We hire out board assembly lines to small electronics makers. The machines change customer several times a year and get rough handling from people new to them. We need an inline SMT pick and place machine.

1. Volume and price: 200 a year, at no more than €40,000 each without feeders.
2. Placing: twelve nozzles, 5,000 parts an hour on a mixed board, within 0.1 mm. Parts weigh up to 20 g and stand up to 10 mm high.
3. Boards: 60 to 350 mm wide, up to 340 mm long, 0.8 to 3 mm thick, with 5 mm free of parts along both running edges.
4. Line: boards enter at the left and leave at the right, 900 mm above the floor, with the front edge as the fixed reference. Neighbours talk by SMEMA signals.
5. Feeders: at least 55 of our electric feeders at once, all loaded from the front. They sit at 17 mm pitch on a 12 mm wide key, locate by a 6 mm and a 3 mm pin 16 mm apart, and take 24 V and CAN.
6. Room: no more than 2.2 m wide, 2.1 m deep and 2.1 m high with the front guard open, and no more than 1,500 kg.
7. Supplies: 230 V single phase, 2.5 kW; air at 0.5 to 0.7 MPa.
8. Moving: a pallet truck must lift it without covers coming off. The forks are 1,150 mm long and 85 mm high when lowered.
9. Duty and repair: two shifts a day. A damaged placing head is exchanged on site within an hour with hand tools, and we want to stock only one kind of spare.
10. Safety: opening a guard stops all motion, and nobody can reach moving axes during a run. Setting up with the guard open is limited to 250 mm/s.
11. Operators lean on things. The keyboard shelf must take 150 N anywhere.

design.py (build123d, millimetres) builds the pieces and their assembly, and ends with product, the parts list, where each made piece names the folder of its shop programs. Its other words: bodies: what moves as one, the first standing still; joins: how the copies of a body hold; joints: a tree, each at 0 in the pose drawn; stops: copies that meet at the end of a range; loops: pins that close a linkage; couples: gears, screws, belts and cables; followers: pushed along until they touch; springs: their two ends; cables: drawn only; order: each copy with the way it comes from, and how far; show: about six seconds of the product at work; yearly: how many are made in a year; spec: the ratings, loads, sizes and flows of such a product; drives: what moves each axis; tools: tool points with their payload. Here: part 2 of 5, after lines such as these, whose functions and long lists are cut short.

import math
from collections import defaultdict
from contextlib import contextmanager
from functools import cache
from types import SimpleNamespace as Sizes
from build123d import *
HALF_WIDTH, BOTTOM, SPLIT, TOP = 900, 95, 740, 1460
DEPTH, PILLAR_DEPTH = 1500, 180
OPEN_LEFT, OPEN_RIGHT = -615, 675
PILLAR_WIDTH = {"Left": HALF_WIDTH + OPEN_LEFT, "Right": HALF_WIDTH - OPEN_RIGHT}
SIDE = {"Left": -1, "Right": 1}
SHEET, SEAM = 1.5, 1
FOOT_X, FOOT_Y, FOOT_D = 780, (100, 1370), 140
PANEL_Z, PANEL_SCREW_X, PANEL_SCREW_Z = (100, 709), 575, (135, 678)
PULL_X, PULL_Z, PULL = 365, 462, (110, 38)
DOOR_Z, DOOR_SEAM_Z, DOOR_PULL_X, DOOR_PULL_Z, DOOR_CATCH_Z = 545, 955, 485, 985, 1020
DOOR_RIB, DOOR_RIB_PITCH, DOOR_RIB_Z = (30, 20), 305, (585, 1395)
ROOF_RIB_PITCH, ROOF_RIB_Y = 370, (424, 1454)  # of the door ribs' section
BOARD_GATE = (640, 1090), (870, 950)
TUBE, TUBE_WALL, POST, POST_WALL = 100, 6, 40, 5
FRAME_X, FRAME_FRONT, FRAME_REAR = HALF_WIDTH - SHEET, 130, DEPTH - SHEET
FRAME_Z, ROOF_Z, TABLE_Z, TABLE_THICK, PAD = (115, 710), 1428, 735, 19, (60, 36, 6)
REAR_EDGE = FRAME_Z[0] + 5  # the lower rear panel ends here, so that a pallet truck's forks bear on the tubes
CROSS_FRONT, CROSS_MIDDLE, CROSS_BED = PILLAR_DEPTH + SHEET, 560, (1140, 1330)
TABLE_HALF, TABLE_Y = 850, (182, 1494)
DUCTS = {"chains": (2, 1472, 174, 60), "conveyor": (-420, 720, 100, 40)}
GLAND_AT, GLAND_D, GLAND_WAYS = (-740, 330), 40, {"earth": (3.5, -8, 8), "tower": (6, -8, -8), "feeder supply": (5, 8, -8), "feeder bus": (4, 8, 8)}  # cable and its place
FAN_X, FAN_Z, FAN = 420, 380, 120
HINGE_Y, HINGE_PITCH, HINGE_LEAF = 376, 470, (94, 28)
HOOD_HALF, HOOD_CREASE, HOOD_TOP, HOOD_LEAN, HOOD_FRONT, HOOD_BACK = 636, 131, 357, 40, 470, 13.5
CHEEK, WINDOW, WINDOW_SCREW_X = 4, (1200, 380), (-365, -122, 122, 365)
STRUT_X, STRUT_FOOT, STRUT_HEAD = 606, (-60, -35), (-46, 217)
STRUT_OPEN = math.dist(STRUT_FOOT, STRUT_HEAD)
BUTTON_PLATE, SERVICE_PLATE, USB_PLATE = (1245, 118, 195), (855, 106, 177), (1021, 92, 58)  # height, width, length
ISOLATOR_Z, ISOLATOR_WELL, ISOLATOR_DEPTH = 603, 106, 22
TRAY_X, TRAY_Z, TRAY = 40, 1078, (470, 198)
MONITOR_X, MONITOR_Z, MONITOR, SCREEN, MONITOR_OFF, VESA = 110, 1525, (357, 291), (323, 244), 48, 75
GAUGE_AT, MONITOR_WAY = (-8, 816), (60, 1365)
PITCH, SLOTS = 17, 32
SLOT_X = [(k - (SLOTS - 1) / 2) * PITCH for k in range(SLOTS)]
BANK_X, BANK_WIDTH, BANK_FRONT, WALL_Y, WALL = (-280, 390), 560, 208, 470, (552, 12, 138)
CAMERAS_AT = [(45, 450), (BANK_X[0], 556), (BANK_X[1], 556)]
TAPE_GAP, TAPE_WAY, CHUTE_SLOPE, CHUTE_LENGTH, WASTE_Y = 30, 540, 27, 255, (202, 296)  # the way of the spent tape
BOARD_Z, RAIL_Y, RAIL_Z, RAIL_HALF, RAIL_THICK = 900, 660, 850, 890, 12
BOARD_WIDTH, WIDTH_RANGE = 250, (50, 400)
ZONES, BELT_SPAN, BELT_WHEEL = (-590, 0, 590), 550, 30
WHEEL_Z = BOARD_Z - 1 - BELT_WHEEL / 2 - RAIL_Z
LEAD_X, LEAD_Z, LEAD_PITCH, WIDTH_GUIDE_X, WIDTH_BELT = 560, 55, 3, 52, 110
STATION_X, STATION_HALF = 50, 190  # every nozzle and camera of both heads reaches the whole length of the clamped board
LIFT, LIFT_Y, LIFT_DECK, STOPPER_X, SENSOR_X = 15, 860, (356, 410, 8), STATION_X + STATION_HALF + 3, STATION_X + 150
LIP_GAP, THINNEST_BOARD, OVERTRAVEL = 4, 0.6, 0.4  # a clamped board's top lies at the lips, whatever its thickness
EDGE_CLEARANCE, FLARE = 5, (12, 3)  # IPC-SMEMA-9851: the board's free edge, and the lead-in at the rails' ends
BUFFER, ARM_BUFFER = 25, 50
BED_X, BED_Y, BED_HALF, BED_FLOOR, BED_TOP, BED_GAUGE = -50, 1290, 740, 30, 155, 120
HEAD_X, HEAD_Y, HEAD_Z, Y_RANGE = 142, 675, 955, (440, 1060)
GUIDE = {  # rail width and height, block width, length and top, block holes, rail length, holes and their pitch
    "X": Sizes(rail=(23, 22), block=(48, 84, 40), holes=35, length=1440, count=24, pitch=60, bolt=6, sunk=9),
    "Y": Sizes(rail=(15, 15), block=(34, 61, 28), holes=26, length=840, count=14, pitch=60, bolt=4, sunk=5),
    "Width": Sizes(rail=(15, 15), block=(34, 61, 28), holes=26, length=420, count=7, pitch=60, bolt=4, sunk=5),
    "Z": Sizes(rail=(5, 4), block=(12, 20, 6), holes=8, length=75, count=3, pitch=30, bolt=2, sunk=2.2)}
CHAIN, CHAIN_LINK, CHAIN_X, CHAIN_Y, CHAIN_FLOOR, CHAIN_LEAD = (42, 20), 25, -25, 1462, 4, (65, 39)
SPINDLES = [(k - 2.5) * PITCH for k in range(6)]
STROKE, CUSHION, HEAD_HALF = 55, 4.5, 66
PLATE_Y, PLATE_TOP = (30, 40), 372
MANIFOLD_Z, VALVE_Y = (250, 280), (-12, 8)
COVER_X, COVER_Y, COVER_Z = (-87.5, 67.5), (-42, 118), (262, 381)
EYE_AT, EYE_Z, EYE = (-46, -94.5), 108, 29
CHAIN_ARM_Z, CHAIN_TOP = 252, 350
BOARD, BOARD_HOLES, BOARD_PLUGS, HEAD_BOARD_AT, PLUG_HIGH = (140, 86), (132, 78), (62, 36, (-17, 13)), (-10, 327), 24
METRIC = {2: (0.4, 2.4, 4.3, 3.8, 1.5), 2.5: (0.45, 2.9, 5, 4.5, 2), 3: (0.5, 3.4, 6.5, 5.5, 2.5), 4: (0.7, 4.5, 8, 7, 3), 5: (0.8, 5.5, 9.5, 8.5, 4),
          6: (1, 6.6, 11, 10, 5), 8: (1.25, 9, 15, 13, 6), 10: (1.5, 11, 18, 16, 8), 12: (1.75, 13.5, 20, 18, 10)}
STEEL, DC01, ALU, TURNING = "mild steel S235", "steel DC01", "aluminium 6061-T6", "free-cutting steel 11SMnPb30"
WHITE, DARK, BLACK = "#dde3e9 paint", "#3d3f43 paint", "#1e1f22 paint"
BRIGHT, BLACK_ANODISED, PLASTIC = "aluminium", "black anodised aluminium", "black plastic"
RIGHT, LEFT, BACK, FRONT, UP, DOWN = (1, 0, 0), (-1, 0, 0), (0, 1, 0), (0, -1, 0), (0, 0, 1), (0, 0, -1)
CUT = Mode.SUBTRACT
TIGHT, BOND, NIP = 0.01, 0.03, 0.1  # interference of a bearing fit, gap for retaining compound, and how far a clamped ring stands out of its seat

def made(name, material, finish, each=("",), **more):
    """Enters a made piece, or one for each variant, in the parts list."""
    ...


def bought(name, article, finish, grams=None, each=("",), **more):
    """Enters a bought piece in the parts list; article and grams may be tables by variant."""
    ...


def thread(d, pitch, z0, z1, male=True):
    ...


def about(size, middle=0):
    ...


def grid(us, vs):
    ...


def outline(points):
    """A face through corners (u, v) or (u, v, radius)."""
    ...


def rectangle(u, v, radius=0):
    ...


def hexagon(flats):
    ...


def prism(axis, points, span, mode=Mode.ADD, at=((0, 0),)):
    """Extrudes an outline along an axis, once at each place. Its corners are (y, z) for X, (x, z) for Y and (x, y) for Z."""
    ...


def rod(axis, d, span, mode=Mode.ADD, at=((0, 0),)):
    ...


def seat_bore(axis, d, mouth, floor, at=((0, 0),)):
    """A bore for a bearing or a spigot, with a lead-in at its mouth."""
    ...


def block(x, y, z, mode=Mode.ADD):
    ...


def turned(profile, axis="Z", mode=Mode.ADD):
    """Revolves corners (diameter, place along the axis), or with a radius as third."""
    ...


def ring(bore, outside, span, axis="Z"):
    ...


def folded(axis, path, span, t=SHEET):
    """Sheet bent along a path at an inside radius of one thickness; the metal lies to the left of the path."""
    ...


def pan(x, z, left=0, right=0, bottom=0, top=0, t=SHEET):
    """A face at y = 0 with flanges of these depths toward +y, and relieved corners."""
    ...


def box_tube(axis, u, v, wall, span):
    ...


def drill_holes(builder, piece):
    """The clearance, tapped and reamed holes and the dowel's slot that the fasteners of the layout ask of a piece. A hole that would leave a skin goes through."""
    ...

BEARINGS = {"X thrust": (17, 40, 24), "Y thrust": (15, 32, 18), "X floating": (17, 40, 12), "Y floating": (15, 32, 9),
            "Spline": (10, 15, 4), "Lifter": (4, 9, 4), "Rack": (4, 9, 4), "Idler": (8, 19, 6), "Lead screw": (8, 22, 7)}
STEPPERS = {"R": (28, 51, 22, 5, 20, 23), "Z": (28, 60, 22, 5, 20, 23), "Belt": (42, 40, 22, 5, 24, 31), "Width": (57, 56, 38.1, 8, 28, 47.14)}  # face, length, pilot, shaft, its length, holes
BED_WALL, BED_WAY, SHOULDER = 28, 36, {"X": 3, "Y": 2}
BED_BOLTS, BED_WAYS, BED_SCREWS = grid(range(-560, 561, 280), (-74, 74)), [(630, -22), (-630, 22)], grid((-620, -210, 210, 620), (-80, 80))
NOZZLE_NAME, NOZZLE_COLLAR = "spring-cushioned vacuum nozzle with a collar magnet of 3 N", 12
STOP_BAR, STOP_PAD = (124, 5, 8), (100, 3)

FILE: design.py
@bought("Z stop pad", "self-adhesive urethane buffer strip 100 x 5 x 3, 70 Shore A", "black rubber", material="rubber")
def make_z_stop_pad():
    """It catches the guide blocks when the springs throw the spindles up."""
    with BuildPart() as pad:
        block(about(STOP_PAD[0]), (0, STOP_BAR[1]), about(STOP_PAD[1]))
    return pad.part


@bought("Z home sensor", "back-biased Hall sensor strip 24 V for steel targets, six channels", PLASTIC, 12)
def make_z_home_sensor():
    with BuildPart() as strip:
        block(about(124), (0, 5), about(10))
        drill_holes(strip, "Z home sensor")
    return strip.part


MANIFOLD_Y, GALLERY_Z, OUTLET_Z = (-22, 18), MANIFOLD_Z[0] + 8, MANIFOLD_Z[1] - 11
VALVE_BORE, VALVE_BORE_Z, NOSE_SEAL_Z = 6, -13.8, -15.2  # from the top of the manifold


@made("Manifold", ALU, BLACK_ANODISED)
def make_manifold():
    foot = 54
    with BuildPart() as manifold:
        prism("Z", [(-HEAD_HALF + 1, MANIFOLD_Y[0]), (HEAD_HALF - 1, MANIFOLD_Y[0]), (HEAD_HALF - 1, PLATE_Y[0]), (foot, PLATE_Y[0]), (foot, MANIFOLD_Y[1], 4.5), (-foot, MANIFOLD_Y[1], 4.5), (-foot, PLATE_Y[0]), (-HEAD_HALF + 1, PLATE_Y[0])], MANIFOLD_Z)
        drill_holes(manifold, "Manifold")
        for y in VALVE_Y:  # galleries for vacuum and for release air
            revolve(Pos(0, y, GALLERY_Z) * outline([(-HEAD_HALF, 0), (-HEAD_HALF, 5.25), (46, 5.25), (48, 0)]), Axis((0, y, GALLERY_Z), RIGHT), mode=CUT)
        cavity = [(0, 0), (6.8, 0), (6.8, VALVE_BORE_Z + 0.24), (VALVE_BORE, VALVE_BORE_Z), (VALVE_BORE, GALLERY_Z - MANIFOLD_Z[1]), (0, GALLERY_Z - MANIFOLD_Z[1])]
        for x, y in grid(SPINDLES, VALVE_Y):  # each ends in a reamed bore for the valve's nose seal
            revolve(Pos(x, y, MANIFOLD_Z[1]) * (Plane.XZ * outline([(d / 2, z) for d, z in cavity])), Axis((x, y, 0), UP), mode=CUT)
        rod("Y", 4.2, (MANIFOLD_Y[0], VALVE_Y[1]), CUT, [(x, OUTLET_Z) for x in SPINDLES])  # each outlet meets both of its valves
    return manifold.part


VALVE_NAME, VALVE_CORD, VALVE_GROOVE = "cartridge solenoid valve 2/2, 24 V 1 W, M8, with two O-rings", 1, (0.8, 1.4)  # the grooves squeeze the cords by a fifth
VALVE_SEALS = {"nose": (VALVE_BORE - 2 * VALVE_GROOVE[0] + VALVE_CORD, NOSE_SEAL_Z), "head": (10.4, VALVE_GROOVE[0] - VALVE_CORD / 2)}  # mean diameter and height


@bought("Valve", VALVE_NAME, "#e8e6df plastic", 14, threads=thread(8, 1.25, 0, -5))
def make_valve():
    nose, (deep, wide), head = VALVE_BORE - 0.1, VALVE_GROOVE, VALVE_SEALS["head"][0]
    with BuildPart() as valve:
        turned([(0, -16.6), (nose - 0.6, -16.6), (nose, -16.3), (nose, -13.8), (4, -13.8), (4, -7), (6.7, -7), (6.7, -5), (8, -5), (8, 0), (13, 0), (13, 28, 1), (7, 28), (7, 33), (0, 33)])
        turned(rectangle((VALVE_BORE - 2 * deep, VALVE_BORE), about(wide, NOSE_SEAL_Z)), mode=CUT)
        turned(rectangle(about(2 * wide, head), (0, deep)), mode=CUT)
        rod("Z", 2, (-17, -10), CUT)
        rod("Y", 2, about(5), CUT, [(0, -10.5)])
    return valve.part


@bought("Valve {} seal", VALVE_NAME, "black rubber", each=VALVE_SEALS, material="rubber NBR")
def make_valve_seal(use):
    d, z = VALVE_SEALS[use]
    with BuildPart() as seal, Locations((0, 0, z)):
        Torus(d / 2, VALVE_CORD / 2)
    return seal.part


FITTINGS = {"Spindle": (5, 0.8, 4, 9, 16, 4), "Gallery": (12, 1.5, 7, 15, 16, 8)}  # thread, pitch and length, body, its length, tube


@bought("{} fitting", {"Spindle": "push-in fitting M5 for 4 mm tube", "Gallery": "push-in fitting M12x1.5 for 8 mm tube"}, "#e4e4e0 nickel", {"Spindle": 3, "Gallery": 14}, each=FITTINGS,
        threads={use: thread(d, pitch, 0, -reach) for use, (d, pitch, reach, *_) in FITTINGS.items()})
def make_fitting(use):
    d, _, reach, body, length, tube = FITTINGS[use]
    with BuildPart() as fitting:
        turned([(tube / 2, -reach), (d, -reach), (d, 0), (body, 0), (body, length - 3), (body - 2, length - 3), (body - 2, length - 1), (body, length - 1), (body, length), (tube, length), (tube, 3), (tube / 2, 3)])
    return fitting.part


FILTER_DROP = 43


@bought("Nozzle filter", "swivel elbow M5 with vacuum filter and sensor, for 4 mm tube", "#e4e4e0 plastic", 6, threads=thread(5, 0.8, 0, -4))
def make_nozzle_filter():
    with BuildPart() as elbow:
        turned([(0, -4), (5, -4), (5, 0), (9, 0), (9, 13), (0, 13)])
        rod("Y", 7, (-FILTER_DROP, 0), at=[(0, 8)])
        rod("Y", 9.6, (-FILTER_DROP, 14 - FILTER_DROP), at=[(0, 8)])
        rod("Y", 4, (-FILTER_DROP, 10 - FILTER_DROP), CUT, [(0, 8)])
        rod("Y", 2, (-FILTER_DROP, 0), CUT, [(0, 8)])
        rod("Z", 2.4, (-4, 9.5), CUT)
    return elbow.part


@bought("Camera", "GigE camera 29 x 29 with lens and ring light, PoE, 4 W", "#26272b paint", 150)
def make_camera():
    """It looks toward -z."""
    with BuildPart() as camera:
        prism("Z", rectangle(about(EYE), about(EYE), 2), (0, 52))
        turned([(0, 0), (24, 0), (24, -8), (28, -8), (28, -26), (25, -26), (25, -32), (28, -32), (28, -50), (31, -50), (31, -62), (20, -62), (16, -58), (0, -58)])
        rod("Z", 9, (52, 58))  # socket
        drill_holes(camera, "Camera")
    return camera.part


@made("Camera bracket", STEEL, BLACK)
def make_camera_bracket():
    with BuildPart() as bracket:
        folded("X", [(0, 70), (0, 0), (30, 0)], (-20, 6), 4)
        prism("Y", rectangle((-30, -EYE / 2), (12, 80), 2), (0, 4), CUT)  # cut back to the camera's flank, to pass the Y end support
        drill_holes(bracket, "Camera bracket")
    return bracket.part


@made("Head cover", DC01, "#35363b paint")
def make_head_cover():
    deep, high, bevel, inset = COVER_Y[1] - COVER_Y[0], COVER_Z[1] - COVER_Z[0], (14, 36), 2.5 * SHEET
    with BuildPart() as cover:
        folded("X", [(deep, high), (bevel[0], high), (0, high - bevel[1]), (0, 0)], (COVER_X[0] + inset, COVER_X[1] - inset))
        pan(COVER_X, (0, high - bevel[1] - 2), left=deep, right=deep)
        for x in (COVER_X[0], COVER_X[1] - SHEET):
            prism("X", [(4, high - bevel[1] - 2), (deep, high - bevel[1] - 2), (deep, high), (bevel[0] + 4, high)], (x, x + SHEET))
        prism("X", rectangle((14, 66), (-10, 16), 4), (COVER_X[0], COVER_X[0] + SHEET), CUT)  # way for the hoses
        prism("X", rectangle((92, deep + 10), (20, 50), 6), (COVER_X[0], COVER_X[0] + SHEET), CUT)  # open at the back, so that the cover slides off its cables
        prism("X", rectangle(about(50), about(4), 2), (COVER_X[1] - SHEET, COVER_X[1]), CUT, [(42, z) for z in range(50, 95, 9)])  # vents
        drill_holes(cover, "Head cover")
    return cover.part


CHAIN_MIDDLE, CHAIN_HOLD_Y = CHAIN_X - HEAD_X, about(40, sum(PLATE_Y) / 2)
CHAIN_RISER_X = CHAIN_MIDDLE + CHAIN[0] / 2 + 3


@made("Chain arm", DC01, BLACK)
def make_chain_arm():
    with BuildPart() as arm:
        folded("Y", [(CHAIN_MIDDLE - 25, CHAIN_ARM_Z - 3), (-HEAD_HALF - 3, CHAIN_ARM_Z - 3), (-HEAD_HALF - 3, CHAIN_ARM_Z - 46)], CHAIN_HOLD_Y, 3)
        drill_holes(arm, "Chain arm")
    return arm.part


@made("Chain bracket", DC01, WHITE)
def make_chain_bracket():
    with BuildPart() as bracket:
        folded("Y", [(CHAIN_MIDDLE - CHAIN[0] / 2, CHAIN_TOP), (CHAIN_RISER_X, CHAIN_TOP), (CHAIN_RISER_X, CHAIN_ARM_Z), (CHAIN_RISER_X + 28, CHAIN_ARM_Z)], CHAIN_HOLD_Y, 3)
        drill_holes(bracket, "Chain bracket")
    return bracket.part


@made("Driver board", "FR4", "green")
def make_driver_board():
    """Six stepper channels and six valve outputs on a CAN bus."""
    with BuildPart() as board:
        prism("Z", rectangle(about(BOARD[0]), about(BOARD[1]), 3), (0, 1.6))
        rod("Z", 3.2, (0, 1.6), CUT, grid(about(BOARD_HOLES[0]), about(BOARD_HOLES[1])))
    return board.part


SPACERS = {"Short": 5, "Long": 35}  # the long one leaves room for the lower board's plugs and their leads


@bought("{} spacer", {size: f"nylon spacer 6 x 3.2 x {length}" for size, length in SPACERS.items()}, "white plastic", each=SPACERS, material="PA6")
def make_spacer(size):
    with BuildPart() as spacer:
        ring(3.2, 6, (0, SPACERS[size]))
    return spacer.part


# ---------------------------------------------------------------- frame

CROSS_LENGTH, UPPER_POST = 2 * (FRAME_X - TUBE), ROOF_Z - POST - FRAME_Z[1]
TUBES = {  # axis, section, wall, length
    "Side member": ("Y", TUBE, TUBE, TUBE_WALL, FRAME_REAR - FRAME_FRONT), "Leg": ("Z", TUBE, TUBE, TUBE_WALL, FRAME_Z[1] - FRAME_Z[0] - 2 * TUBE),
    "Front member": ("X", TUBE, TUBE, TUBE_WALL, CROSS_LENGTH), "Cross member": ("X", TUBE, TUBE, TUBE_WALL, CROSS_LENGTH), "Rear member": ("X", TUBE, TUBE, TUBE_WALL, CROSS_LENGTH),
    "Front post": ("Z", POST, 2 * POST, POST_WALL, UPPER_POST), "Rear post": ("Z", POST, 2 * POST, POST_WALL, UPPER_POST), "Inner post": ("Z", POST, POST, POST_WALL, ROOF_Z - FRAME_Z[0]),
    "Roof rail": ("Y", POST, POST, POST_WALL, FRAME_REAR - PILLAR_DEPTH + POST), "Hinge beam": ("X", POST, POST, POST_WALL, 2 * (FRAME_X - POST)), "Rear beam": ("X", POST, POST, POST_WALL, 2 * (FRAME_X - POST)),
    "Door rib": ("Z", *DOOR_RIB, SHEET, DOOR_RIB_Z[1] - DOOR_RIB_Z[0]), "Roof rib": ("Y", *DOOR_RIB, SHEET, ROOF_RIB_Y[1] - ROOF_RIB_Y[0])}


@made("{}", STEEL, WHITE, each=TUBES)
def make_tube(name):
    axis, u, v, wall, length = TUBES[name]
    with BuildPart() as tube:
        box_tube(axis, u, v, wall, about(length))
        drill_holes(tube, name)
    return tube.part


@made("Foot plate", STEEL, WHITE)
def make_foot_plate():
    with BuildPart() as plate:
        prism("Z", rectangle((-60, 105), (-60, 105), 8), (0, FRAME_Z[0] - BOTTOM))
        drill_holes(plate, "Foot plate")
    return plate.part


@made("Table pad", STEEL, WHITE)
def make_table_pad():
    """Welded on the frame; all the pads are then faced to one plane."""
    with BuildPart() as pad:
        prism("Z", rectangle(about(PAD[0]), about(PAD[1]), 4), (0, PAD[2]))
        drill_holes(pad, "Table pad")
    return pad.part


FOOT_HUB, FOOT_PAD = 42, 3


@made("Foot", TURNING, "#55585c zinc steel", threads=thread(24, 3, 0, FOOT_HUB, False))
def make_foot():
    with BuildPart() as foot:
        turned([(24, 0), (FOOT_D - 2, 0), (FOOT_D, 1), (FOOT_D, 11), (FOOT_D - 8, 15), (72, 21), (56, 30), (52, FOOT_HUB - 1), (50, FOOT_HUB), (24, FOOT_HUB)])
    return foot.part


@made("Foot pad", "rubber NBR", "black rubber")
def make_foot_pad():
    with BuildPart() as pad:
        rod("Z", FOOT_D - 4, (0, FOOT_PAD))
    return pad.part


@bought("Foot stem", "ROD M24x120", "blackened steel")
def make_foot_stem():
    with BuildPart() as stem:
        rod("Z", 24, (-120, 0))
    return stem.part


TABLE_UNDER, WALL_BACK = TABLE_Z - TABLE_THICK, WALL_Y + WALL[1]


@made("Table", STEEL, DARK)
def make_table():
    """Ground on both faces. The seats of bed, banks and conveyor are masked from the coat."""
    through = (-TABLE_THICK, 0)
    with BuildPart() as table:
        prism("Z", rectangle((-TABLE_HALF, TABLE_HALF), TABLE_Y, 5), through)
        for x, y, w, h in DUCTS.values():
            prism("Z", rectangle(about(w, x), about(h, y), 12), through, CUT)
        prism("Z", rectangle(about(TAPE_WAY), (WALL_BACK, WALL_BACK + TAPE_GAP), 4), through, CUT, [(x, 0) for x in BANK_X])
        rod("Z", GLAND_D, through, CUT, [GLAND_AT])
        rod("Z", 30, through, CUT, CAMERAS_AT)
        rod("Z", BED_WAY, through, CUT, [(BED_X + x, BED_Y + y) for x, y in BED_WAYS])
        drill_holes(table, "Table")
    return table.part


@bought("Table gland", "snap-in cable entry seal IP54 for a hole of 40, four cables", "black rubber", material="rubber")
def make_table_gland():
    under = -TABLE_THICK
    with BuildPart() as gland:
        turned([(0, under - 2), (GLAND_D - 1, under - 2), (GLAND_D + 1.4, under), (GLAND_D, under), (GLAND_D, 0), (GLAND_D + 6, 0), (GLAND_D + 6, 3), (0, 3)])
        for d, x, y in GLAND_WAYS.values():
            rod("Z", d + 0.2, (under - 2, 3), CUT, [(x, y)])
    return gland.part


FLOOR_Z, PLATE = FRAME_Z[0] + TUBE, 4


GROMMETS = {"Backplate": (120, 40, 10, PLATE), "Monitor": (36, 18, 8, SHEET), "Sensor": (10, 10, 5, SHEET)}  # hole, its corner radius, and the sheet
BACKPLATE_WAYS = [(x, 60) for x in (-560, 0, 560)]


def cable_way(use, more=0):
    w, h, radius, _ = GROMMETS[use]
    return rectangle(about(w + 2 * more), about(h + 2 * more), radius + more)


@bought("{} grommet", {use: f"rubber grommet for a hole {w} x {h}" for use, (w, h, *_) in GROMMETS.items()}, "black rubber", each=GROMMETS, material="rubber")
def make_grommet(use):
    back = -GROMMETS[use][3]
    with BuildPart() as liner:
        for more, span in ((2, (0, 2)), (0, (back, 0)), (0.7, (back - 1.5, back))):
            prism("Z", cable_way(use, more), span)
        prism("Z", cable_way(use, -2), (back - 1.5, 2), CUT)
    return liner.part


@made("Floor plate", "galvanised steel DX51D", "zinc steel")
def make_floor_plate():
    with BuildPart() as floor:
        prism("Z", rectangle(about(CROSS_LENGTH - 4), (CROSS_FRONT + 2, FRAME_REAR - 2), 4), (0, PLATE))
        drill_holes(floor, "Floor plate")
    return floor.part


@made("Backplate", "galvanised steel DX51D", "zinc steel")
def make_backplate():
    with BuildPart() as plate:
        folded("X", [(-40, 0), (0, 0), (0, 470)], about(1400), PLATE)
        prism("Y", cable_way("Backplate"), (-PLATE, 0), CUT, BACKPLATE_WAYS)
        drill_holes(plate, "Backplate")
    return plate.part


# ---------------------------------------------------------------- covers

LOWER_HIGH, UPPER_Z = SPLIT - SEAM - BOTTOM, SPLIT + SEAM
CONSOLE_PLATES = {"Button plate": BUTTON_PLATE, "Service plate": SERVICE_PLATE, "USB plate": USB_PLATE}


@made("{} lower pillar", DC01, WHITE, each=SIDE)
def make_lower_pillar(side):
    with BuildPart() as pillar:
        pan(about(PILLAR_WIDTH[side]), (0, LOWER_HIGH), left=PILLAR_DEPTH, right=PILLAR_DEPTH)
        if side == "Right":
            prism("Y", rectangle(about(ISOLATOR_WELL), about(ISOLATOR_WELL, ISOLATOR_Z - BOTTOM), 2), (0, SHEET), CUT)
        drill_holes(pillar, f"{side} lower pillar")
    return pillar.part


@made("{} upper pillar", DC01, WHITE, each=SIDE)
def make_upper_pillar(side):
    width, high = about(PILLAR_WIDTH[side]), TOP - UPPER_Z
    with BuildPart() as pillar:
        pan(width, (0, high), left=PILLAR_DEPTH, right=PILLAR_DEPTH, top=PILLAR_DEPTH)
        for x in (width[0], width[1] - SHEET):
            block((x, x + SHEET), (5, PILLAR_DEPTH), (high - 5, high))  # closes the top corner
        if side == "Right":
            for z, w, h in CONSOLE_PLATES.values():
                prism("Y", rectangle(about(w - 22), about(h - 22, z - UPPER_Z), 4), (0, SHEET), CUT)
            prism("Y", cable_way("Monitor"), (0, SHEET), CUT, [(MONITOR_WAY[0], MONITOR_WAY[1] - UPPER_Z)])  # way for the monitor's leads
        drill_holes(pillar, f"{side} upper pillar")
    return pillar.part


@made("Isolator well", DC01, "#b4b8be paint")
def make_isolator_well():
    half = ISOLATOR_WELL / 2 + SHEET
    with BuildPart() as well:
        folded("X", [(0, half + 18), (0, half), (ISOLATOR_DEPTH, half), (ISOLATOR_DEPTH, -half), (0, -half), (0, -half - 18)], about(ISOLATOR_WELL + 30))
        drill_holes(well, "Isolator well")
    return well.part


SIDE_Y = (PILLAR_DEPTH + SEAM, FRAME_REAR)


@made("{} side cover", DC01, WHITE, each=SIDE, inside="#7c8884 paint")
def make_side_cover(side):
    """Side wall and roof shoulder in one, with the gate for the board."""
    inward, high = -SIDE[side] * PILLAR_WIDTH[side], TOP - UPPER_Z
    path = [(0, 0), (0, high), (inward, high), (inward, ROOF_Z + SHEET + SEAM - UPPER_Z)]
    with BuildPart() as cover:
        folded("Y", path[::SIDE[side]], SIDE_Y)
        prism("X", rectangle(BOARD_GATE[0], [z - UPPER_Z for z in BOARD_GATE[1]], 8), about(2 * SHEET), CUT)
        drill_holes(cover, f"{side} side cover")
    return cover.part


@made("Lower side cover", DC01, WHITE)
def make_lower_side_cover():
    with BuildPart() as cover:
        prism("X", rectangle(SIDE_Y, (0, LOWER_HIGH), 2), about(SHEET))
        prism("X", rectangle(about(90), about(6), 3), about(SHEET), CUT, grid((340, 450), range(260, 400, 16)))  # air inlet
        drill_holes(cover, "Lower side cover")
    return cover.part


@made("Roof", DC01, WHITE)
def make_roof():
    """Four ribs, welded under it, carry it from the hinge beam to the rear beam."""
    with BuildPart() as roof:
        prism("Z", rectangle(about(OPEN_RIGHT - OPEN_LEFT + 30), (HINGE_Y + 8, FRAME_REAR), 2), (0, SHEET))
        drill_holes(roof, "Roof")
    return roof.part


@made("{} rear panel", DC01, "#7c8884 paint", each=SIDE)
def make_rear_panel(side):
    with BuildPart() as panel:
        prism("Y", rectangle(about(PILLAR_WIDTH[side] - SEAM), (0, TOP - DOOR_Z - SEAM), 2), (0, SHEET))
        drill_holes(panel, f"{side} rear panel")
    return panel.part


PULL_HOLE = rectangle(about(PULL[0] - 10), about(PULL[1] - 10), 2)


DOOR_SKINS = {"Rear door": (DOOR_SEAM_Z + SEAM, ROOF_Z + SHEET), "Rear door skirt": (DOOR_Z + SEAM, DOOR_SEAM_Z)}


@made("{}", DC01, "#dcdccf paint", each=DOOR_SKINS)
def make_door_skin(name):
    """Both skins are welded to five ribs, so that a push of 100 N moves them less than 3."""
    with BuildPart() as door:
        prism("Y", rectangle(about(OPEN_RIGHT - OPEN_LEFT - SEAM), DOOR_SKINS[name], 2), (0, SHEET))
        if name == "Rear door":
            prism("Y", PULL_HOLE, (0, SHEET), CUT, [(x, DOOR_PULL_Z) for x in (-DOOR_PULL_X, DOOR_PULL_X)])
        drill_holes(door, name)
    return door.part


@bought("Door catch", "magnetic door catch 50 N with two M4 inserts", "#8d9196 plastic", 30)
def make_door_catch():
    """It stands on the rear panel and reaches behind the door's edge, toward +x."""
    with BuildPart() as catch:
        prism("Z", rectangle((-18, 4), about(56), 3), (0, 10))
        prism("Z", rectangle((0, 30), about(28), 4), (0, 12))
        drill_holes(catch, "Door catch")
    return catch.part


DOOR_SWITCH, DOOR_SWITCH_AT, SWITCH_GAP, DOOR_FLAG = (26, 76, 20), (OPEN_LEFT - 8, 1265), 3, (20, 30)


@bought("Door switch", "inductive safety switch 24 V, two channels, with a turnable head, range 5, 26 x 76 x 20", PLASTIC, 60)
def make_door_switch():
    with BuildPart() as switch:
        prism("Z", rectangle(about(DOOR_SWITCH[0]), about(DOOR_SWITCH[1]), 3), (0, DOOR_SWITCH[2]))
        drill_holes(switch, "Door switch")
    return switch.part


@made("Door flag", DC01, "#dcdccf paint")
def make_door_flag():
    """It stands inside the rear door, beside the switch, which senses it."""
    with BuildPart() as flag:
        folded("Z", [(DOOR_FLAG[0], 0), (0, 0), (0, -DOOR_SWITCH[2])], about(DOOR_FLAG[1]))
    return flag.part


@made("Lower rear panel", DC01, WHITE)
def make_lower_rear_panel():
    with BuildPart() as panel:
        prism("Y", rectangle(about(2 * HALF_WIDTH - SEAM), (0, DOOR_Z - SEAM - REAR_EDGE), 2), (0, SHEET))
        for x in (-FAN_X, FAN_X):
            for z in range(-48, 49, 12):
                prism("Y", rectangle(about(2 * round(math.sqrt(56**2 - z**2)) - 4, x), about(7, FAN_Z - REAR_EDGE + z), 3.5), (0, SHEET), CUT)
        drill_holes(panel, "Lower rear panel")
    return panel.part


@made("Front panel", DC01, WHITE)
def make_front_panel():
    with BuildPart() as panel:
        pan(about(OPEN_RIGHT - OPEN_LEFT - 2 * SEAM), (0, PANEL_Z[1] - PANEL_Z[0]), bottom=25)
        prism("Y", PULL_HOLE, (0, SHEET), CUT, [(x, PULL_Z - PANEL_Z[0]) for x in (-PULL_X, PULL_X)])
        drill_holes(panel, "Front panel")
    return panel.part


@bought("{} pull", "snap-in flush pull 110 x 38", {"Panel": "#c3c7cc plastic", "Door": PLASTIC}, each=("Panel", "Door"), material="ABS")
def make_pull(use):
    w, h = PULL[0] - 10.3, PULL[1] - 10.3
    with BuildPart() as pull:
        prism("Y", rectangle(about(PULL[0]), about(PULL[1]), 3), (-2, 0))
        prism("Y", rectangle(about(w), about(h), 2), (0, 18))
        for side in (-1, 1):
            prism("X", [(SHEET + 0.05, side * (h / 2 - 0.5)), (SHEET + 0.05, side * (h / 2 + 0.6)), (7, side * (h / 2 - 0.5))], about(30))  # barbs
        prism("Y", rectangle(about(w - 3), about(h - 3), 1), (-2, 16.5), CUT)
        block(about(w - 3), (-2, 0), (h / 2 - 8, h / 2 - 1))  # finger lip
    return pull.part


@made("Sill", DC01, "#1f5fbf paint")
def make_sill():
    with BuildPart() as sill:
        folded("X", [(40, SHEET), (0, SHEET), (0, PANEL_Z[1] + 2 - TABLE_Z)], about(OPEN_RIGHT - OPEN_LEFT - 2 * SEAM))
        drill_holes(sill, "Sill")
    return sill.part


# ---------------------------------------------------------------- hood, measured from its hinge, open

HOOD_INSIDE, HINGE_FACE, SKIRT = HOOD_BACK - SHEET, 4, HOOD_TOP - SHEET
WINDOW_Y, CHEEK_EDGE, HANDLE_Y = -260, HOOD_TOP - 22, -445


@made("Hood", DC01, "#dbe6f0 paint")
def make_hood():
    with BuildPart() as hood:
        folded("X", [(HOOD_BACK, 5), (HOOD_BACK, HOOD_CREASE), (HOOD_BACK - HOOD_LEAN, HOOD_TOP), (-HOOD_FRONT, HOOD_TOP), (-HOOD_FRONT, HOOD_TOP - 16)], (-HOOD_HALF, HOOD_HALF))
        prism("Z", rectangle(about(WINDOW[0] - 60), about(WINDOW[1] - 70, WINDOW_Y), 20), (SKIRT, HOOD_TOP), CUT)
        drill_holes(hood, "Hood")
    return hood.part


@made("Hood cheek", STEEL, "#dbe6f0 paint")
def make_hood_cheek():
    lean = HOOD_LEAN / (HOOD_TOP - HOOD_CREASE)
    crease = HOOD_CREASE - SHEET * math.tan(math.atan(lean) / 2)
    with BuildPart() as cheek:
        prism("X", [(HOOD_INSIDE, 5), (HOOD_INSIDE, crease, 10), (HOOD_INSIDE - lean * (SKIRT - crease), SKIRT, 3), (SHEET - HOOD_FRONT, SKIRT, 3), (SHEET - HOOD_FRONT, CHEEK_EDGE, 3),
                    (-110, CHEEK_EDGE, 40), (-64, 230, 40), (-64, 190, 40), (-14, 60, 40), (-14, 5, 3)], about(CHEEK))
        drill_holes(cheek, "Hood cheek")
    return cheek.part


@made("Hinge strip", STEEL, "#dbe6f0 paint")
def make_hinge_strip():
    with BuildPart() as strip:
        block(about(2 * (HOOD_HALF - CHEEK - 8)), (HINGE_FACE, HOOD_INSIDE), (5, 35))
        drill_holes(strip, "Hinge strip")
    return strip.part


@made("Window", "acrylic", "#7f9fdc clear")
def make_window():
    with BuildPart() as window:
        prism("Z", rectangle(about(WINDOW[0]), about(WINDOW[1]), 10), (-4, 0))
        drill_holes(window, "Window")
    return window.part


@bought("Hood handle", "cup handle 168 with two M5 inserts", "#3a3b3c plastic", material="PA6-GF30")
def make_hood_handle():
    """A cup pull, open toward the hood's lower edge."""
    with BuildPart() as handle:
        prism("Y", [(-84, 0), (84, 0), (70, 42, 8), (-70, 42, 8)], (-18, 18))
        prism("Y", [(-64, -1), (64, -1), (58, 37, 5), (-58, 37, 5)], (-18, 13), CUT)
        drill_holes(handle, "Hood handle")
    return handle.part


@bought("Hinge {} leaf", "stainless butt hinge 94 x 56", "stainless steel", each=("frame", "hood"), material="stainless steel 304")
def make_hinge_leaf(side):
    length, width = HINGE_LEAF
    knuckles = [about(length / 5 - 0.2, k * length / 5) for k in ((-2, 0, 2) if side == "frame" else (-1, 1))]
    way = -1 if side == "frame" else 1
    with BuildPart() as leaf:
        prism("Y", rectangle(about(length), sorted((way * 4.3, way * width))), (HINGE_FACE - 2, HINGE_FACE))
        for span in knuckles:
            rod("X", 7.8, span)
            block(span, (HINGE_FACE - 2, HINGE_FACE - 0.2), sorted((0, way * 5)))
        rod("X", 4, about(length - 0.2)) if side == "frame" else rod("X", 4.08, about(length), CUT)
        drill_holes(leaf, f"Hinge {side} leaf")
    return leaf.part


STRUT_NAME, STRUT_BARREL = "gas strut 300 N, 252 long, stroke 98, with eyes", 138


@bought("Strut barrel", STRUT_NAME, BLACK, 110)
def make_strut_barrel():
    """Both halves lie along z, from the lower eye."""
    with BuildPart() as barrel:
        turned([(8.06, STRUT_OPEN - STRUT_BARREL), (18, STRUT_OPEN - STRUT_BARREL, 2), (18, STRUT_OPEN - 14, 3), (0, STRUT_OPEN - 14), (0, STRUT_OPEN - 22), (15, STRUT_OPEN - 22),
                (15, STRUT_OPEN - STRUT_BARREL + 10), (8.06, STRUT_OPEN - STRUT_BARREL + 10)])
        block(about(8), about(10), (STRUT_OPEN - 15, STRUT_OPEN))
        rod("X", 16, about(8), at=[(0, STRUT_OPEN)])
        rod("X", 8.1, about(8), CUT, [(0, STRUT_OPEN)])
    return barrel.part


@bought("Strut rod", STRUT_NAME, "chrome", 55)
def make_strut_rod():
    piston = STRUT_OPEN - STRUT_BARREL + 10
    with BuildPart() as plunger:
        rod("Z", 7.98, (6, piston))
        rod("Z", 14.9, (piston, piston + 8))
        rod("X", 16, about(8))
        rod("X", 8.1, about(8), CUT)
    return plunger.part


STUD_REACH = HOOD_HALF - CHEEK - STRUT_X - 4.1


@made("Strut stud", TURNING, "zinc steel")
def make_strut_stud():
    groove = STUD_REACH + 8.2
    with BuildPart() as stud:
        turned([(0, 0), (13, 0), (13, STUD_REACH), (8, STUD_REACH), (8, groove), (6, groove), (6, groove + 0.8), (8, groove + 0.8), (8, groove + 2.5), (7, groove + 3), (0, groove + 3)])
        drill_holes(stud, "Strut stud")
        rod("X", 4, about(13), CUT, [(0, STUD_REACH - 4)])  # for a tommy bar
    return stud.part


@bought("Strut clip", "DIN6799 6", "blackened steel")
def make_strut_clip():
    with BuildPart() as clip:
        ring(6, 12, (0, 0.7))
        prism("Z", [(0, -2.6), (7, -3.6), (7, 3.6), (0, 2.6)], (0, 0.7), CUT)
    return clip.part


STRUT_PLATE, STRUT_BRACKET_X, STRUT_BRACKET_Z = 6, STRUT_X - STUD_REACH - 4.1, -POST / 2 - 6


@made("Strut bracket", STEEL, WHITE)
def make_strut_bracket():
    """Welded to the hinge beam, and pierced for either side."""
    with BuildPart() as bracket:
        folded("Z", [(0, STRUT_FOOT[0] - HINGE_FACE - 12), (0, 0), (-48, 0)], about(36), STRUT_PLATE)
        drill_holes(bracket, "Strut bracket")
    return bracket.part


@bought("Hood switch", "inductive safety switch 24 V, two channels, in a rubber-faced stop block", "#f08a1d plastic", 45)
def make_hood_switch():
    """The shut hood rests on it, and it senses the steel cheek."""
    with BuildPart() as switch:
        prism("Z", rectangle(about(30), about(56), 3), (0, 18))
        drill_holes(switch, "Hood switch")
    return switch.part


@bought("Hood guide", "self-adhesive rubber pad 36 x 30 x 7", "#d6c25a rubber", material="rubber")
def make_hood_guide():
    with BuildPart() as pad:
        prism("Z", rectangle(about(36), about(30), 4), (0, 7))
    return pad.part


# ---------------------------------------------------------------- console

@made("{}", "stainless steel 304", "#a3a19c stainless steel", each=CONSOLE_PLATES)
def make_console_plate(name):
    _, w, h = CONSOLE_PLATES[name]
    with BuildPart() as plate:
        prism("Y", rectangle(about(w), about(h), 4), (-SHEET, 0))
        drill_holes(plate, name)
    return plate.part


DEVICES = {  # thread, depth behind the panel, article, finish
    "Push button": (22, 32, "illuminated push button 22 mm, 24 V", "stainless steel"), "Stop collar": (22, 45, "emergency stop button 22 mm, two NC contacts, 24 V", "#f2c312 plastic"),
    "Key switch": (16, 30, "key switch 16 mm, 24 V", "chrome"), "Fuse holder": (16, 36, "panel fuse holder with slow fuse 5 x 20, 5 A", PLASTIC), "USB socket": (16, 24, "panel USB socket 5 V", PLASTIC),
    "Start button": (16, 30, "square push button 16 mm, green, 24 V", "#12a878 plastic"), "Off button": (16, 30, "square push button 16 mm, red, 24 V", "#e03a4a plastic"),
    "Pressure display": (22, 30, "digital pressure switch 24 V, 1 MPa", "#b8405a plastic"), "Isolator plate": (22, 16, "rotary isolator 230 V 25 A", "#f2d21b plastic"),
    "Mains gland": (22, 14, "cable gland with strain relief for 12 mm cable", PLASTIC), "Air inlet": (22, 24, "bulkhead push-in fitting for 10 mm tube", "nickel"),
    "SMEMA socket": (22, 22, "SMEMA socket, 14 pins, 24 V", PLASTIC), "Signal tower": (22, 16, "LED signal tower 24 V 4 W with buzzer, on a pole", "#dcdad2 plastic")}
TOWER_POLE, TOWER_HIGH = 150, 313

@bought("{}", {k: v[2] for k, v in DEVICES.items()}, {k: v[3] for k, v in DEVICES.items()}, each=DEVICES, material="PA6", threads={k: thread(v[0], 1, 0, -12) for k, v in DEVICES.items()})
def make_device(name):
    """A panel device, its face toward +z, held by a ring nut behind the panel."""
    d, depth, *_ = DEVICES[name]
    with BuildPart() as device:
        rod("Z", d, (-12, 0))
        rod("Z", d - 2, (-depth, -12))
        if name == "Push button":
            turned([(0, 0), (28, 0), (28, 1), (24, 3), (19, 3), (19, 2), (17, 2), (17, 3), (0, 3)])
        elif name == "Stop collar":
            turned([(0, 0), (68, 0), (68, 1.5), (30, 1.5), (30, 14), (0, 14)])
        elif name == "Key switch":
            rod("Z", 20, (0, 6))
            prism("X", rectangle(about(20), (6, 28), 3), about(2))
        elif name == "Fuse holder":
            turned([(0, 0), (19, 0), (19, 3), (15, 3), (15, 10, 1), (0, 10)])
        elif name == "USB socket":
            prism("Z", rectangle(about(22), about(18), 3), (0, 3))
            block(about(12.5), about(5), (-8, 3), CUT)
        elif name in ("Start button", "Off button"):
            prism("Z", rectangle(about(26), about(28), 2), (0, 4))
            rod("Z", 19, (4, 9))
        elif name == "Pressure display":
            prism("Z", rectangle(about(31), about(31), 2), (0, 7))
            block(about(25), (-4, 12), (6, 7), CUT)
        elif name == "Isolator plate":
            prism("Z", rectangle(about(64), about(64), 5), (0, 8))
        elif name == "Signal tower":
            turned([(0, 0), (46, 0), (46, 4), (22, 10), (22, TOWER_POLE - 8), (30, TOWER_POLE - 8), (30, TOWER_POLE), (52, TOWER_POLE + 6), (60, TOWER_POLE + 20), (60, TOWER_HIGH - 66), (0, TOWER_HIGH - 66)])
            prism("X", rectangle(about(4), about(18), 1.5), (24, 31), CUT, [(y, TOWER_POLE + 36) for y in (-12, -4, 4, 12)])  # buzzer slots
        else:
            prism("Z", hexagon(27), (0, 6))
            turned([(0, 6), (23, 6), (23, 18, 3), (0, 18)])
            rod("Z", 12 if name == "Mains gland" else 10, (-depth if name != "SMEMA socket" else 6, 18), CUT)
    return device.part


@bought("Ring nut M{}", {22: "ring nut M22x1", 16: "ring nut M16x1"}, "nickel", each=(22, 16), threads={d: thread(d, 1, 0, 4, False) for d in (22, 16)})
def make_ring_nut(d):
    with BuildPart() as nut:
        prism("Z", hexagon(d + 3), (0, 4))
        rod("Z", d, (0, 4), CUT)
    return nut.part


@bought("Stop head", DEVICES["Stop collar"][2], "#e8332f plastic", material="PA6")
def make_stop_head():
    with BuildPart() as head:
        turned([(0, 14), (26, 14), (26, 20), (44, 22), (44, 30, 4), (24, 34), (0, 34.5)])
    return head.part


@bought("Isolator knob", DEVICES["Isolator plate"][2], "#c8281e plastic", material="PA6")
def make_isolator_knob():
    with BuildPart() as knob:
        turned([(0, 8), (52, 8), (50, 16, 2), (0, 16)])
        prism("Z", rectangle(about(12), about(50), 4), (16, 32))
    return knob.part


@bought("Isolator switch", DEVICES["Isolator plate"][2], "#4c4f54 plastic", 140)
def make_isolator_switch():
    with BuildPart() as switch:
        prism("Z", rectangle(about(48), about(60), 4), (-66, -12))
        rod("Z", 20, (-16, -12), CUT)
    return switch.part


@bought("Tower lens", DEVICES["Signal tower"][2], "#aeb2b6 plastic", material="PC")
def make_tower_lens():
    with BuildPart() as lens:
        turned([(0, TOWER_HIGH - 66), (59, TOWER_HIGH - 66), (59, TOWER_HIGH, 5), (0, TOWER_HIGH)])
        for z in (TOWER_HIGH - 45, TOWER_HIGH - 24):
            turned([(57, z), (60, z), (60, z + 1.5), (57, z + 1.5)], mode=CUT)
    return lens.part


TRAY_SHEET, TRAY_BRACKET, TRAY_PLATE, MONITOR_PLATE, DOUBLER = 2.5, (300, 100), 3, 4, 5
DOUBLERS = {"Tray": (37, 110), "Monitor": (89, 68)}


@made("Keyboard tray", STEEL, WHITE)
def make_keyboard_tray():
    with BuildPart() as tray:
        pan(about(TRAY[0]), (0, TRAY[1]), left=16, right=16, top=16, t=TRAY_SHEET)
    return tray.part


@made("{} doubler", STEEL, "zinc steel", each=DOUBLERS)
def make_doubler(use):
    """A tapped plate behind the pillar's face, which leads a bracket's load to the pillar's corner."""
    with BuildPart() as doubler:
        prism("Y", rectangle(*map(about, DOUBLERS[use]), 3), (0, DOUBLER))
        drill_holes(doubler, f"{use} doubler")
    return doubler.part


@made("Tray bracket", STEEL, WHITE)
def make_tray_bracket():
    length, high = TRAY_BRACKET
    with BuildPart() as bracket:
        pan((0, length), (-high, 0), left=28, top=28, t=TRAY_PLATE)
        prism("Y", [(14, -high), (length, -14), (length, -high)], (0, TRAY_PLATE), CUT)
        drill_holes(bracket, "Tray bracket")
    return bracket.part


@bought("Keyboard", "compact USB keyboard 5 V", "#2b2c2f plastic", 420)
def make_keyboard():
    with BuildPart() as keyboard:
        prism("Z", rectangle(about(320), about(130), 6), (0, 12))
        prism("Z", rectangle(about(16), about(16)), (12, 18), at=grid(range(-140, 141, 20), range(-30, 51, 20)) + [(x, -50) for x in (-140, -120, -100, -80, 80, 100, 120, 140)])
        block(about(136), about(16, -50), (12, 18))
    return keyboard.part


@bought("Mouse", "USB mouse 5 V", "#1b1c1e plastic", 85)
def make_mouse():
    with BuildPart() as mouse:
        Sphere(1, arc_size1=0, align=(Align.CENTER, Align.CENTER, Align.MIN))
        scale(by=(36, 55, 34), about=(0, 0, 0))
    return mouse.part


MONITOR_NAME = "industrial LCD monitor 16 inch 24 V 25 W, VESA 75"


@bought("Monitor", MONITOR_NAME, "#dfe4e8 plastic", 2300)
def make_monitor():
    with BuildPart() as monitor:
        prism("Y", rectangle(about(MONITOR[0]), about(MONITOR[1]), 9), (-44, -16))
        prism("Y", rectangle(about(250), about(200), 20), (-16, 0))
        block(about(SCREEN[0]), (-44, -39), about(SCREEN[1]), CUT)
        drill_holes(monitor, "Monitor")
    return monitor.part


@bought("Screen", MONITOR_NAME, "#303236 paint", 700)
def make_screen():
    with BuildPart() as screen:
        block(about(SCREEN[0]), (-42, -39), about(SCREEN[1]))
    return screen.part


@made("Monitor bracket", STEEL, WHITE)
def make_monitor_bracket():
    step = TOP - 10 - MONITOR_Z
    with BuildPart() as bracket:
        folded("X", [(0, step - 62), (0, step), (MONITOR_PLATE - MONITOR_OFF, step), (MONITOR_PLATE - MONITOR_OFF, 52)], (-80, 52), MONITOR_PLATE)
        drill_holes(bracket, "Monitor bracket")
    return bracket.part


# ---------------------------------------------------------------- feeder banks and stations

BANK_DEEP, BANK_BASE, SLOT_FLOOR = WALL_Y - BANK_FRONT, 22, 26
BUS_AT, BUS_WAYS = (7, 11), BANK_WIDTH - 20


@made("Feeder plate", ALU, "#b5b0a8 aluminium", inside="#3c4046 aluminium")
def make_feeder_plate():
    with BuildPart() as plate:
        prism("X", [(0, 0), (BANK_DEEP, 0), (BANK_DEEP, 50), (12, 50), (12, BANK_BASE), (0, BANK_BASE)], about(BANK_WIDTH))
        prism("Z", rectangle(about(12), (0, BANK_DEEP)), (SLOT_FLOOR, 50), CUT, [(x, 0) for x in SLOT_X])
        drill_holes(plate, "Feeder plate")
        rod("Z", 4, (BUS_AT[1] - 2, BANK_BASE), CUT, [(x, BUS_AT[0]) for x in about(BUS_WAYS)])  # from the sockets to the contact strip
    return plate.part


@made("Feeder wall", STEEL, "#c4bab0 nickel")
def make_feeder_wall():
    width, thick, high = WALL
    with BuildPart() as wall:
        block(about(width), (0, thick), (0, high))
        prism("Y", rectangle(about(9), about(16), 4.5), (0, thick), CUT, [(x, high) for x in SLOT_X])
        rod("Y", 6, (0, thick), CUT, [(x, 72) for x in SLOT_X])  # for the feeders' locating pins
        rod("Y", 3, (0, thick), CUT, [(x, 56) for x in SLOT_X])
        drill_holes(wall, "Feeder wall")
    return wall.part


GUARD_TOP, GUARD_SCREWS = 203, [(k * PITCH, 109) for k in (-14, 0, 14)]


@made("Tape guard", DC01, "#26272a paint")
def make_tape_guard():
    """It stands off the wall, and turns the spent tape down through the table."""
    with BuildPart() as guard:
        folded("X", [(-10, GUARD_TOP - SHEET), (2, GUARD_TOP - SHEET), (TAPE_GAP, 160), (TAPE_GAP, 1)], about(WALL[0]))
        drill_holes(guard, "Tape guard")
    return guard.part


@bought("Guard spacer", f"aluminium spacer 8 x 5.3 x {TAPE_GAP}", BRIGHT, material=ALU)
def make_guard_spacer():
    with BuildPart() as spacer:
        ring(5.3, 8, (0, TAPE_GAP))
    return spacer.part


CHUTE_SHEET, CHUTE_TAB, CHUTE_SIDE, CHUTE_WIDTH = 2, 22, 30, TAPE_WAY + 6


@made("Tape chute", "galvanised steel DX51D", "zinc steel")
def make_tape_chute():
    """Its floor lies at y = 0 and falls toward -z; its tab is screwed under the table."""
    slope, inset = math.radians(CHUTE_SLOPE), 2.5 * CHUTE_SHEET
    with BuildPart() as chute:
        folded("X", [(0, -CHUTE_LENGTH), (0, 0), (-CHUTE_TAB * math.sin(slope), CHUTE_TAB * math.cos(slope))], about(CHUTE_WIDTH - 2 * inset), CHUTE_SHEET)
        folded("Z", [(x, y - CHUTE_SHEET) for x, y in zip(sorted(2 * about(CHUTE_WIDTH)), (CHUTE_SIDE, 0, 0, CHUTE_SIDE))], (18 - CHUTE_LENGTH, -2 * CHUTE_SIDE), CHUTE_SHEET)
        drill_holes(chute, "Tape chute")
    return chute.part


@bought("Waste box", "antistatic plastic box 550 x 94 x 360 for spent tape", "#55585c plastic", material="PP")
def make_waste_box():
    with BuildPart() as box:
        prism("Z", rectangle(about(550), WASTE_Y, 8), (0, 360))
        prism("Z", rectangle(about(546), (WASTE_Y[0] + 2, WASTE_Y[1] - 2), 6), (2, 360), CUT)
    return box.part


@bought("Bank plug", "M8 socket with five pins for the feeder bus, 24 V 3 A and CAN, with its plug", "#e4e4e0 nickel", 15, threads=thread(8, 1, 0, -6))
def make_bank_plug():
    with BuildPart() as plug:
        turned([(0, -6), (8, -6), (8, 0), (14, 0), (14, 12), (12, 12), (12, 26, 2), (0, 26)])
    return plug.part


@bought("Contact strip", "spring contact strip for 32 electric feeders: 24 V, 0 V, a CAN pair and a coded address contact for each slot", PLASTIC, 60)
def make_contact_strip():
    high = SLOT_FLOOR - BANK_BASE
    with BuildPart() as strip:
        block(about(WALL[0]), (1, 11.8), (0, high - 0.2))
        prism("Z", rectangle(about(1), about(1.5)), (0, high + 0.6), at=grid([x + u for x in SLOT_X for u in (-4, -2, 0, 2, 4)], [BUS_AT[0]]))
        drill_holes(strip, "Contact strip")
    return strip.part


CAMERA_BASE, CAMERA_HOUSE = 45, 80


@made("Camera base", ALU, "#c4bab0 aluminium")
def make_camera_base():
    with BuildPart() as base:
        prism("Z", rectangle(about(84), about(72), 3), (0, CAMERA_BASE))
        prism("Z", rectangle(about(44), (-17, 14.5), 7), (0, CAMERA_BASE), CUT)
        drill_holes(base, "Camera base")
    return base.part


@made("Camera housing", ALU, "#e2e4e6 aluminium")
def make_camera_housing():
    with BuildPart() as housing:
        prism("Z", rectangle(about(60), about(60), 3), (0, CAMERA_HOUSE))
        rod("Z", 44, (0, CAMERA_HOUSE), CUT)
        rod("Z", 50.1, (CAMERA_HOUSE - 2, CAMERA_HOUSE), CUT)
        rod("Y", 16, (-30, -15), CUT, [(0, 63)])  # to the focus ring
        prism("Y", rectangle(about(10), (14, 46), 5), (-30, -15), CUT)
        drill_holes(housing, "Camera housing")
    return housing.part


@bought("Camera glass", "glass disc 50 x 2", "clear", material="glass")
def make_camera_glass():
    with BuildPart() as glass:
        rod("Z", 50, (0, 2))
    return glass.part


RACK_SEAT, RACK_GAP, RACK_DEEP, RACK_HALF, STRIPPER, COLLAR_SEAT = BOARD_Z - TABLE_Z + 15, 3.5, 20, 62, 2, NOZZLE_COLLAR + 0.3
NOZZLE_WAY, TIP_WAY, STEM_WAY = (-RACK_DEEP / 2, 4.3), (9, (RACK_SEAT - 13, RACK_SEAT - 3), 2.5), 3.4


@made("Nozzle rack", ALU, BLACK_ANODISED)
def make_nozzle_rack(ways=True):
    """The head slides its nozzles in from the front and rises. The stripper pulls them off by their collars, and they drop into their seats."""
    row, neck = [(x, 0) for x in SPINDLES], RACK_SEAT - 35
    half = [(RACK_HALF + 11, 0), (RACK_HALF + 11, 12), (18, 12, 7), (18, neck, 7), (RACK_HALF, neck), (RACK_HALF, RACK_SEAT + RACK_GAP), (52, RACK_SEAT + RACK_GAP), (52, RACK_SEAT, 3.2)]
    with BuildPart() as rack:
        prism("Y", half + [(-x, *rest) for x, *rest in half[::-1]], about(RACK_DEEP))
        seat_bore("Z", COLLAR_SEAT, RACK_SEAT, RACK_SEAT - 1.2, row)
        if ways:
            prism("Y", rectangle(about(STEM_WAY), (TIP_WAY[1][1] - 1, RACK_SEAT + 1)), NOZZLE_WAY, CUT, row)
            prism("Y", rectangle(about(TIP_WAY[0]), *TIP_WAY[1:]), NOZZLE_WAY, CUT, row)
        drill_holes(rack, "Nozzle rack")
    return rack.part


@made("Nozzle stripper", "stainless steel 304", "stainless steel")
def make_nozzle_stripper():
    with BuildPart() as stripper:
        prism("Z", rectangle(about(2 * RACK_HALF), about(RACK_DEEP), 1), (0, STRIPPER))
        prism("Z", rectangle(about(8.6), (-RACK_DEEP, NOZZLE_WAY[1]), 4.3), (0, STRIPPER), CUT, [(x, 0) for x in SPINDLES])  # for the holders
        drill_holes(stripper, "Nozzle stripper")
    return stripper.part


BIN_Z, DATUM_HIGH, MARK_Y, MARK_Z = 142, 198, 18, BOARD_Z + LIP_GAP - TABLE_Z


@made("Bin stand", STEEL, "#e6e8ea paint")
def make_bin_stand():
    with BuildPart() as stand:
        folded("X", [(-30, BIN_Z - 4), (20, BIN_Z - 4), (20, 0), (72, 0)], about(50), 4)
        drill_holes(stand, "Bin stand")
    return stand.part


@bought("Reject bin", "antistatic parts tray 90 x 84 x 52 with a magnet of 15 N in its base", "#e6e8ea plastic", 90)
def make_reject_bin():
    with BuildPart() as tray:
        prism("Z", rectangle(about(90), about(84), 5), (0, 52))
        prism("Z", rectangle(about(86), about(80), 3), (4, 52), CUT)
    return tray.part


@made("Datum post", ALU, "#c4bab0 aluminium")
def make_datum_post():
    """The hole in its ledge is the mark that the head cameras calibrate on. It lies level with the clamped board."""
    with BuildPart() as post:
        block(about(20), about(20), (0, DATUM_HIGH))
        block(about(20), (0, MARK_Y + 6), (0, MARK_Z))
        drill_holes(post, "Datum post")
    return post.part


# ---------------------------------------------------------------- conveyor

LIP_Z, LEDGE_Z, LIP, LEDGE, RIB_Z = BOARD_Z + LIP_GAP - RAIL_Z, BOARD_Z - 1 - RAIL_Z, EDGE_CLEARANCE, 3.6, (22, 26)
RAIL_SECTION = [(y, z, 0.5) for y, z in ((-RAIL_THICK, 0), (0, 0), (0, RIB_Z[0]), (LEDGE, RIB_Z[0]), (LEDGE, RIB_Z[1]), (0, RIB_Z[1]), (0, LEDGE_Z - 6), (LEDGE, LEDGE_Z - 6),
                                         (LEDGE, LEDGE_Z), (0, LEDGE_Z), (0, LIP_Z), (LIP, LIP_Z), (LIP, LIP_Z + 3), (-RAIL_THICK, LIP_Z + 3))]
DRIVE_WHEELS, IDLERS = [x + BELT_SPAN / 2 for x in ZONES], [x - BELT_SPAN / 2 for x in ZONES]
LIP_END, FLARE_Z = RAIL_HALF - FLARE[0] - 6, LEDGE_Z - 4


@made("Conveyor rail", ALU, BRIGHT)
def make_conveyor_rail():
    with BuildPart() as rail:
        prism("X", RAIL_SECTION, (-RAIL_HALF, RAIL_HALF))
        prism("Y", rectangle(about(56), (0, LEDGE_Z + 2)), (0, 6), CUT, [(x, 0) for x in DRIVE_WHEELS + IDLERS])  # ledge and rib give way to the wheels
        for s in (-1, 1):  # lead-in of the guide face, and of the lip
            prism("Z", [(s * (RAIL_HALF - FLARE[0]), 0), (s * RAIL_HALF, 0), (s * RAIL_HALF, -FLARE[1])], (FLARE_Z, LIP_Z + 3), CUT)
            prism("Y", [(s * (LIP_END - 17), LIP_Z - 1), (s * RAIL_HALF, LIP_Z - 1), (s * RAIL_HALF, LIP_Z + 3), (s * LIP_END, LIP_Z + 3), (s * LIP_END, LIP_Z + 2.4)], (0, LIP), CUT)
        rod("Y", STEPPERS["Belt"][2] + 0.5, (-RAIL_THICK, 0), CUT, [(x, WHEEL_Z) for x in DRIVE_WHEELS])
        drill_holes(rail, "Conveyor rail")
    return rail.part


WHEEL_OFF, RIM, FLANGE_D, BUSH_FLANGE = 0.5, 3.3, BELT_WHEEL + 1.4, 1.3  # the belt runs between the rail and the wheels' flanges, which stay under the board


@made("Belt wheel", ALU, BRIGHT)
def make_belt_wheel():
    with BuildPart() as wheel:
        turned([(5, 0), (BELT_WHEEL, 0), (BELT_WHEEL, RIM), (FLANGE_D, RIM), (FLANGE_D, EDGE_CLEARANCE - WHEEL_OFF), (16, EDGE_CLEARANCE - WHEEL_OFF), (16, 12), (5, 12)])
        drill_holes(wheel, "Belt wheel")
    return wheel.part


@made("Idler wheel", ALU, BRIGHT)
def make_idler_wheel():
    bore = BEARINGS["Idler"][1] + BOND
    with BuildPart() as wheel:
        turned([(bore, 0), (BELT_WHEEL, 0), (BELT_WHEEL, RIM), (FLANGE_D, RIM), (FLANGE_D, EDGE_CLEARANCE - WHEEL_OFF), (bore, EDGE_CLEARANCE - WHEEL_OFF)])
    return wheel.part


BUSH_LENGTH = BUSH_FLANGE + BEARINGS["Idler"][2]


@made("Idler bush", "stainless steel 303", "steel")
def make_idler_bush():
    d, bore = BEARINGS["Idler"][0] + TIGHT / 2, METRIC[5][1]
    with BuildPart() as bush:
        turned([(bore, 0), (12, 0), (12, BUSH_FLANGE), (d, BUSH_FLANGE), (d, BUSH_LENGTH - 0.5), (d - 0.6, BUSH_LENGTH), (bore, BUSH_LENGTH)])
    return bush.part


LIFT_TOP, BLADE_X, BLADE_SHEET, BLADE_GUIDE, BLADE_FLANGE = 75, 175, 1.2, 11, (15, 2)
BLADE_BUSH, BLADE_FOOT = LEDGE + BLADE_SHEET + 0.2 + BLADE_FLANGE[1], (LIFT_DECK[0] / 2 - 14, LIFT_DECK[0] / 2)
BLADE_TRAVEL, BLADE_RISE = LIP_Z - LEDGE_Z - 0.1, LIP_Z - LEDGE_Z - THINNEST_BOARD + OVERTRAVEL  # what its slots allow, and what the lift gives


@made("Blade bush", "stainless steel 303", "steel")
def make_blade_bush():
    """It stands on the rail, and its flange keeps the blade against ledge and rib with 0.2 of play."""
    bore = METRIC[5][1]
    with BuildPart() as bush:
        turned([(bore, 0), (BLADE_FLANGE[0], 0), BLADE_FLANGE, (BLADE_GUIDE, BLADE_FLANGE[1]), (BLADE_GUIDE, BLADE_BUSH), (bore, BLADE_BUSH)])
    return bush.part


@made("Clamp blade", "stainless steel 304", "stainless steel")
def make_clamp_blade():
    """The lift table pushes it up beside the belt, and it presses the board's edge against the rail's lip. It falls back by its weight."""
    sole, slot = TABLE_Z + LIFT_TOP + LIFT_DECK[2] + LIFT - BLADE_RISE - RAIL_Z, BLADE_GUIDE + 0.4
    half = [(BLADE_FOOT[0], 16, 4), (BLADE_FOOT[0], sole, 2), (BLADE_FOOT[1], sole, 2), (BLADE_FOOT[1], 16, 1.5), (STATION_HALF, 16, 3), (STATION_HALF, LEDGE_Z, 3)]
    span = (LEDGE + 0.1, LEDGE + 0.1 + BLADE_SHEET)
    with BuildPart() as blade:
        prism("Y", half + [(-x, *rest) for x, *rest in half[::-1]], span)
        prism("Y", rectangle(about(slot), (-BLADE_GUIDE / 2 - BLADE_TRAVEL, BLADE_GUIDE / 2), slot / 2), span, CUT, [(x, WHEEL_Z) for x in (-BLADE_X, BLADE_X)])
    return blade.part


POST_DEEP, CARRIER_DEEP, POST_HIGH, WIDTH_BUFFER_Z, WIDTH_SENSOR_X = 30, 36, RAIL_Z - TABLE_Z, 90, 15


@made("Conveyor post", ALU, BRIGHT)
def make_conveyor_post():
    half = [(42, 0), (42, 12), (24, 12, 5), (24, POST_HIGH)]
    with BuildPart() as post:
        prism("Y", half + [(-x, *rest) for x, *rest in half[::-1]], (-POST_DEEP, 0))
        seat_bore("Y", BEARINGS["Lead screw"][1] - TIGHT, 0, -BEARINGS["Lead screw"][2], [(0, LEAD_Z)])
        rod("Y", 18, (-POST_DEEP, 0), CUT, [(0, LEAD_Z)])
        drill_holes(post, "Conveyor post")
    return post.part


@made("Rail carrier", ALU, BRIGHT)
def make_rail_carrier():
    foot = GUIDE["Width"].block[2]
    with BuildPart() as carrier:
        prism("Y", [(-25, foot), (WIDTH_GUIDE_X + 20, foot), (WIDTH_GUIDE_X + 20, foot + 12), (25, foot + 12, 7), (25, POST_HIGH), (-25, POST_HIGH)], about(CARRIER_DEEP))
        rod("Y", 22.5, about(CARRIER_DEEP), CUT, [(0, LEAD_Z)])  # the nut finds its own place
        drill_holes(carrier, "Rail carrier")
    return carrier.part


LEAD_NAME, LEAD_SPAN = "lead screw Tr12x3 with bronze nut, ends machined", WIDTH_RANGE[1] - WIDTH_RANGE[0] + CARRIER_DEEP + 2 * BUFFER
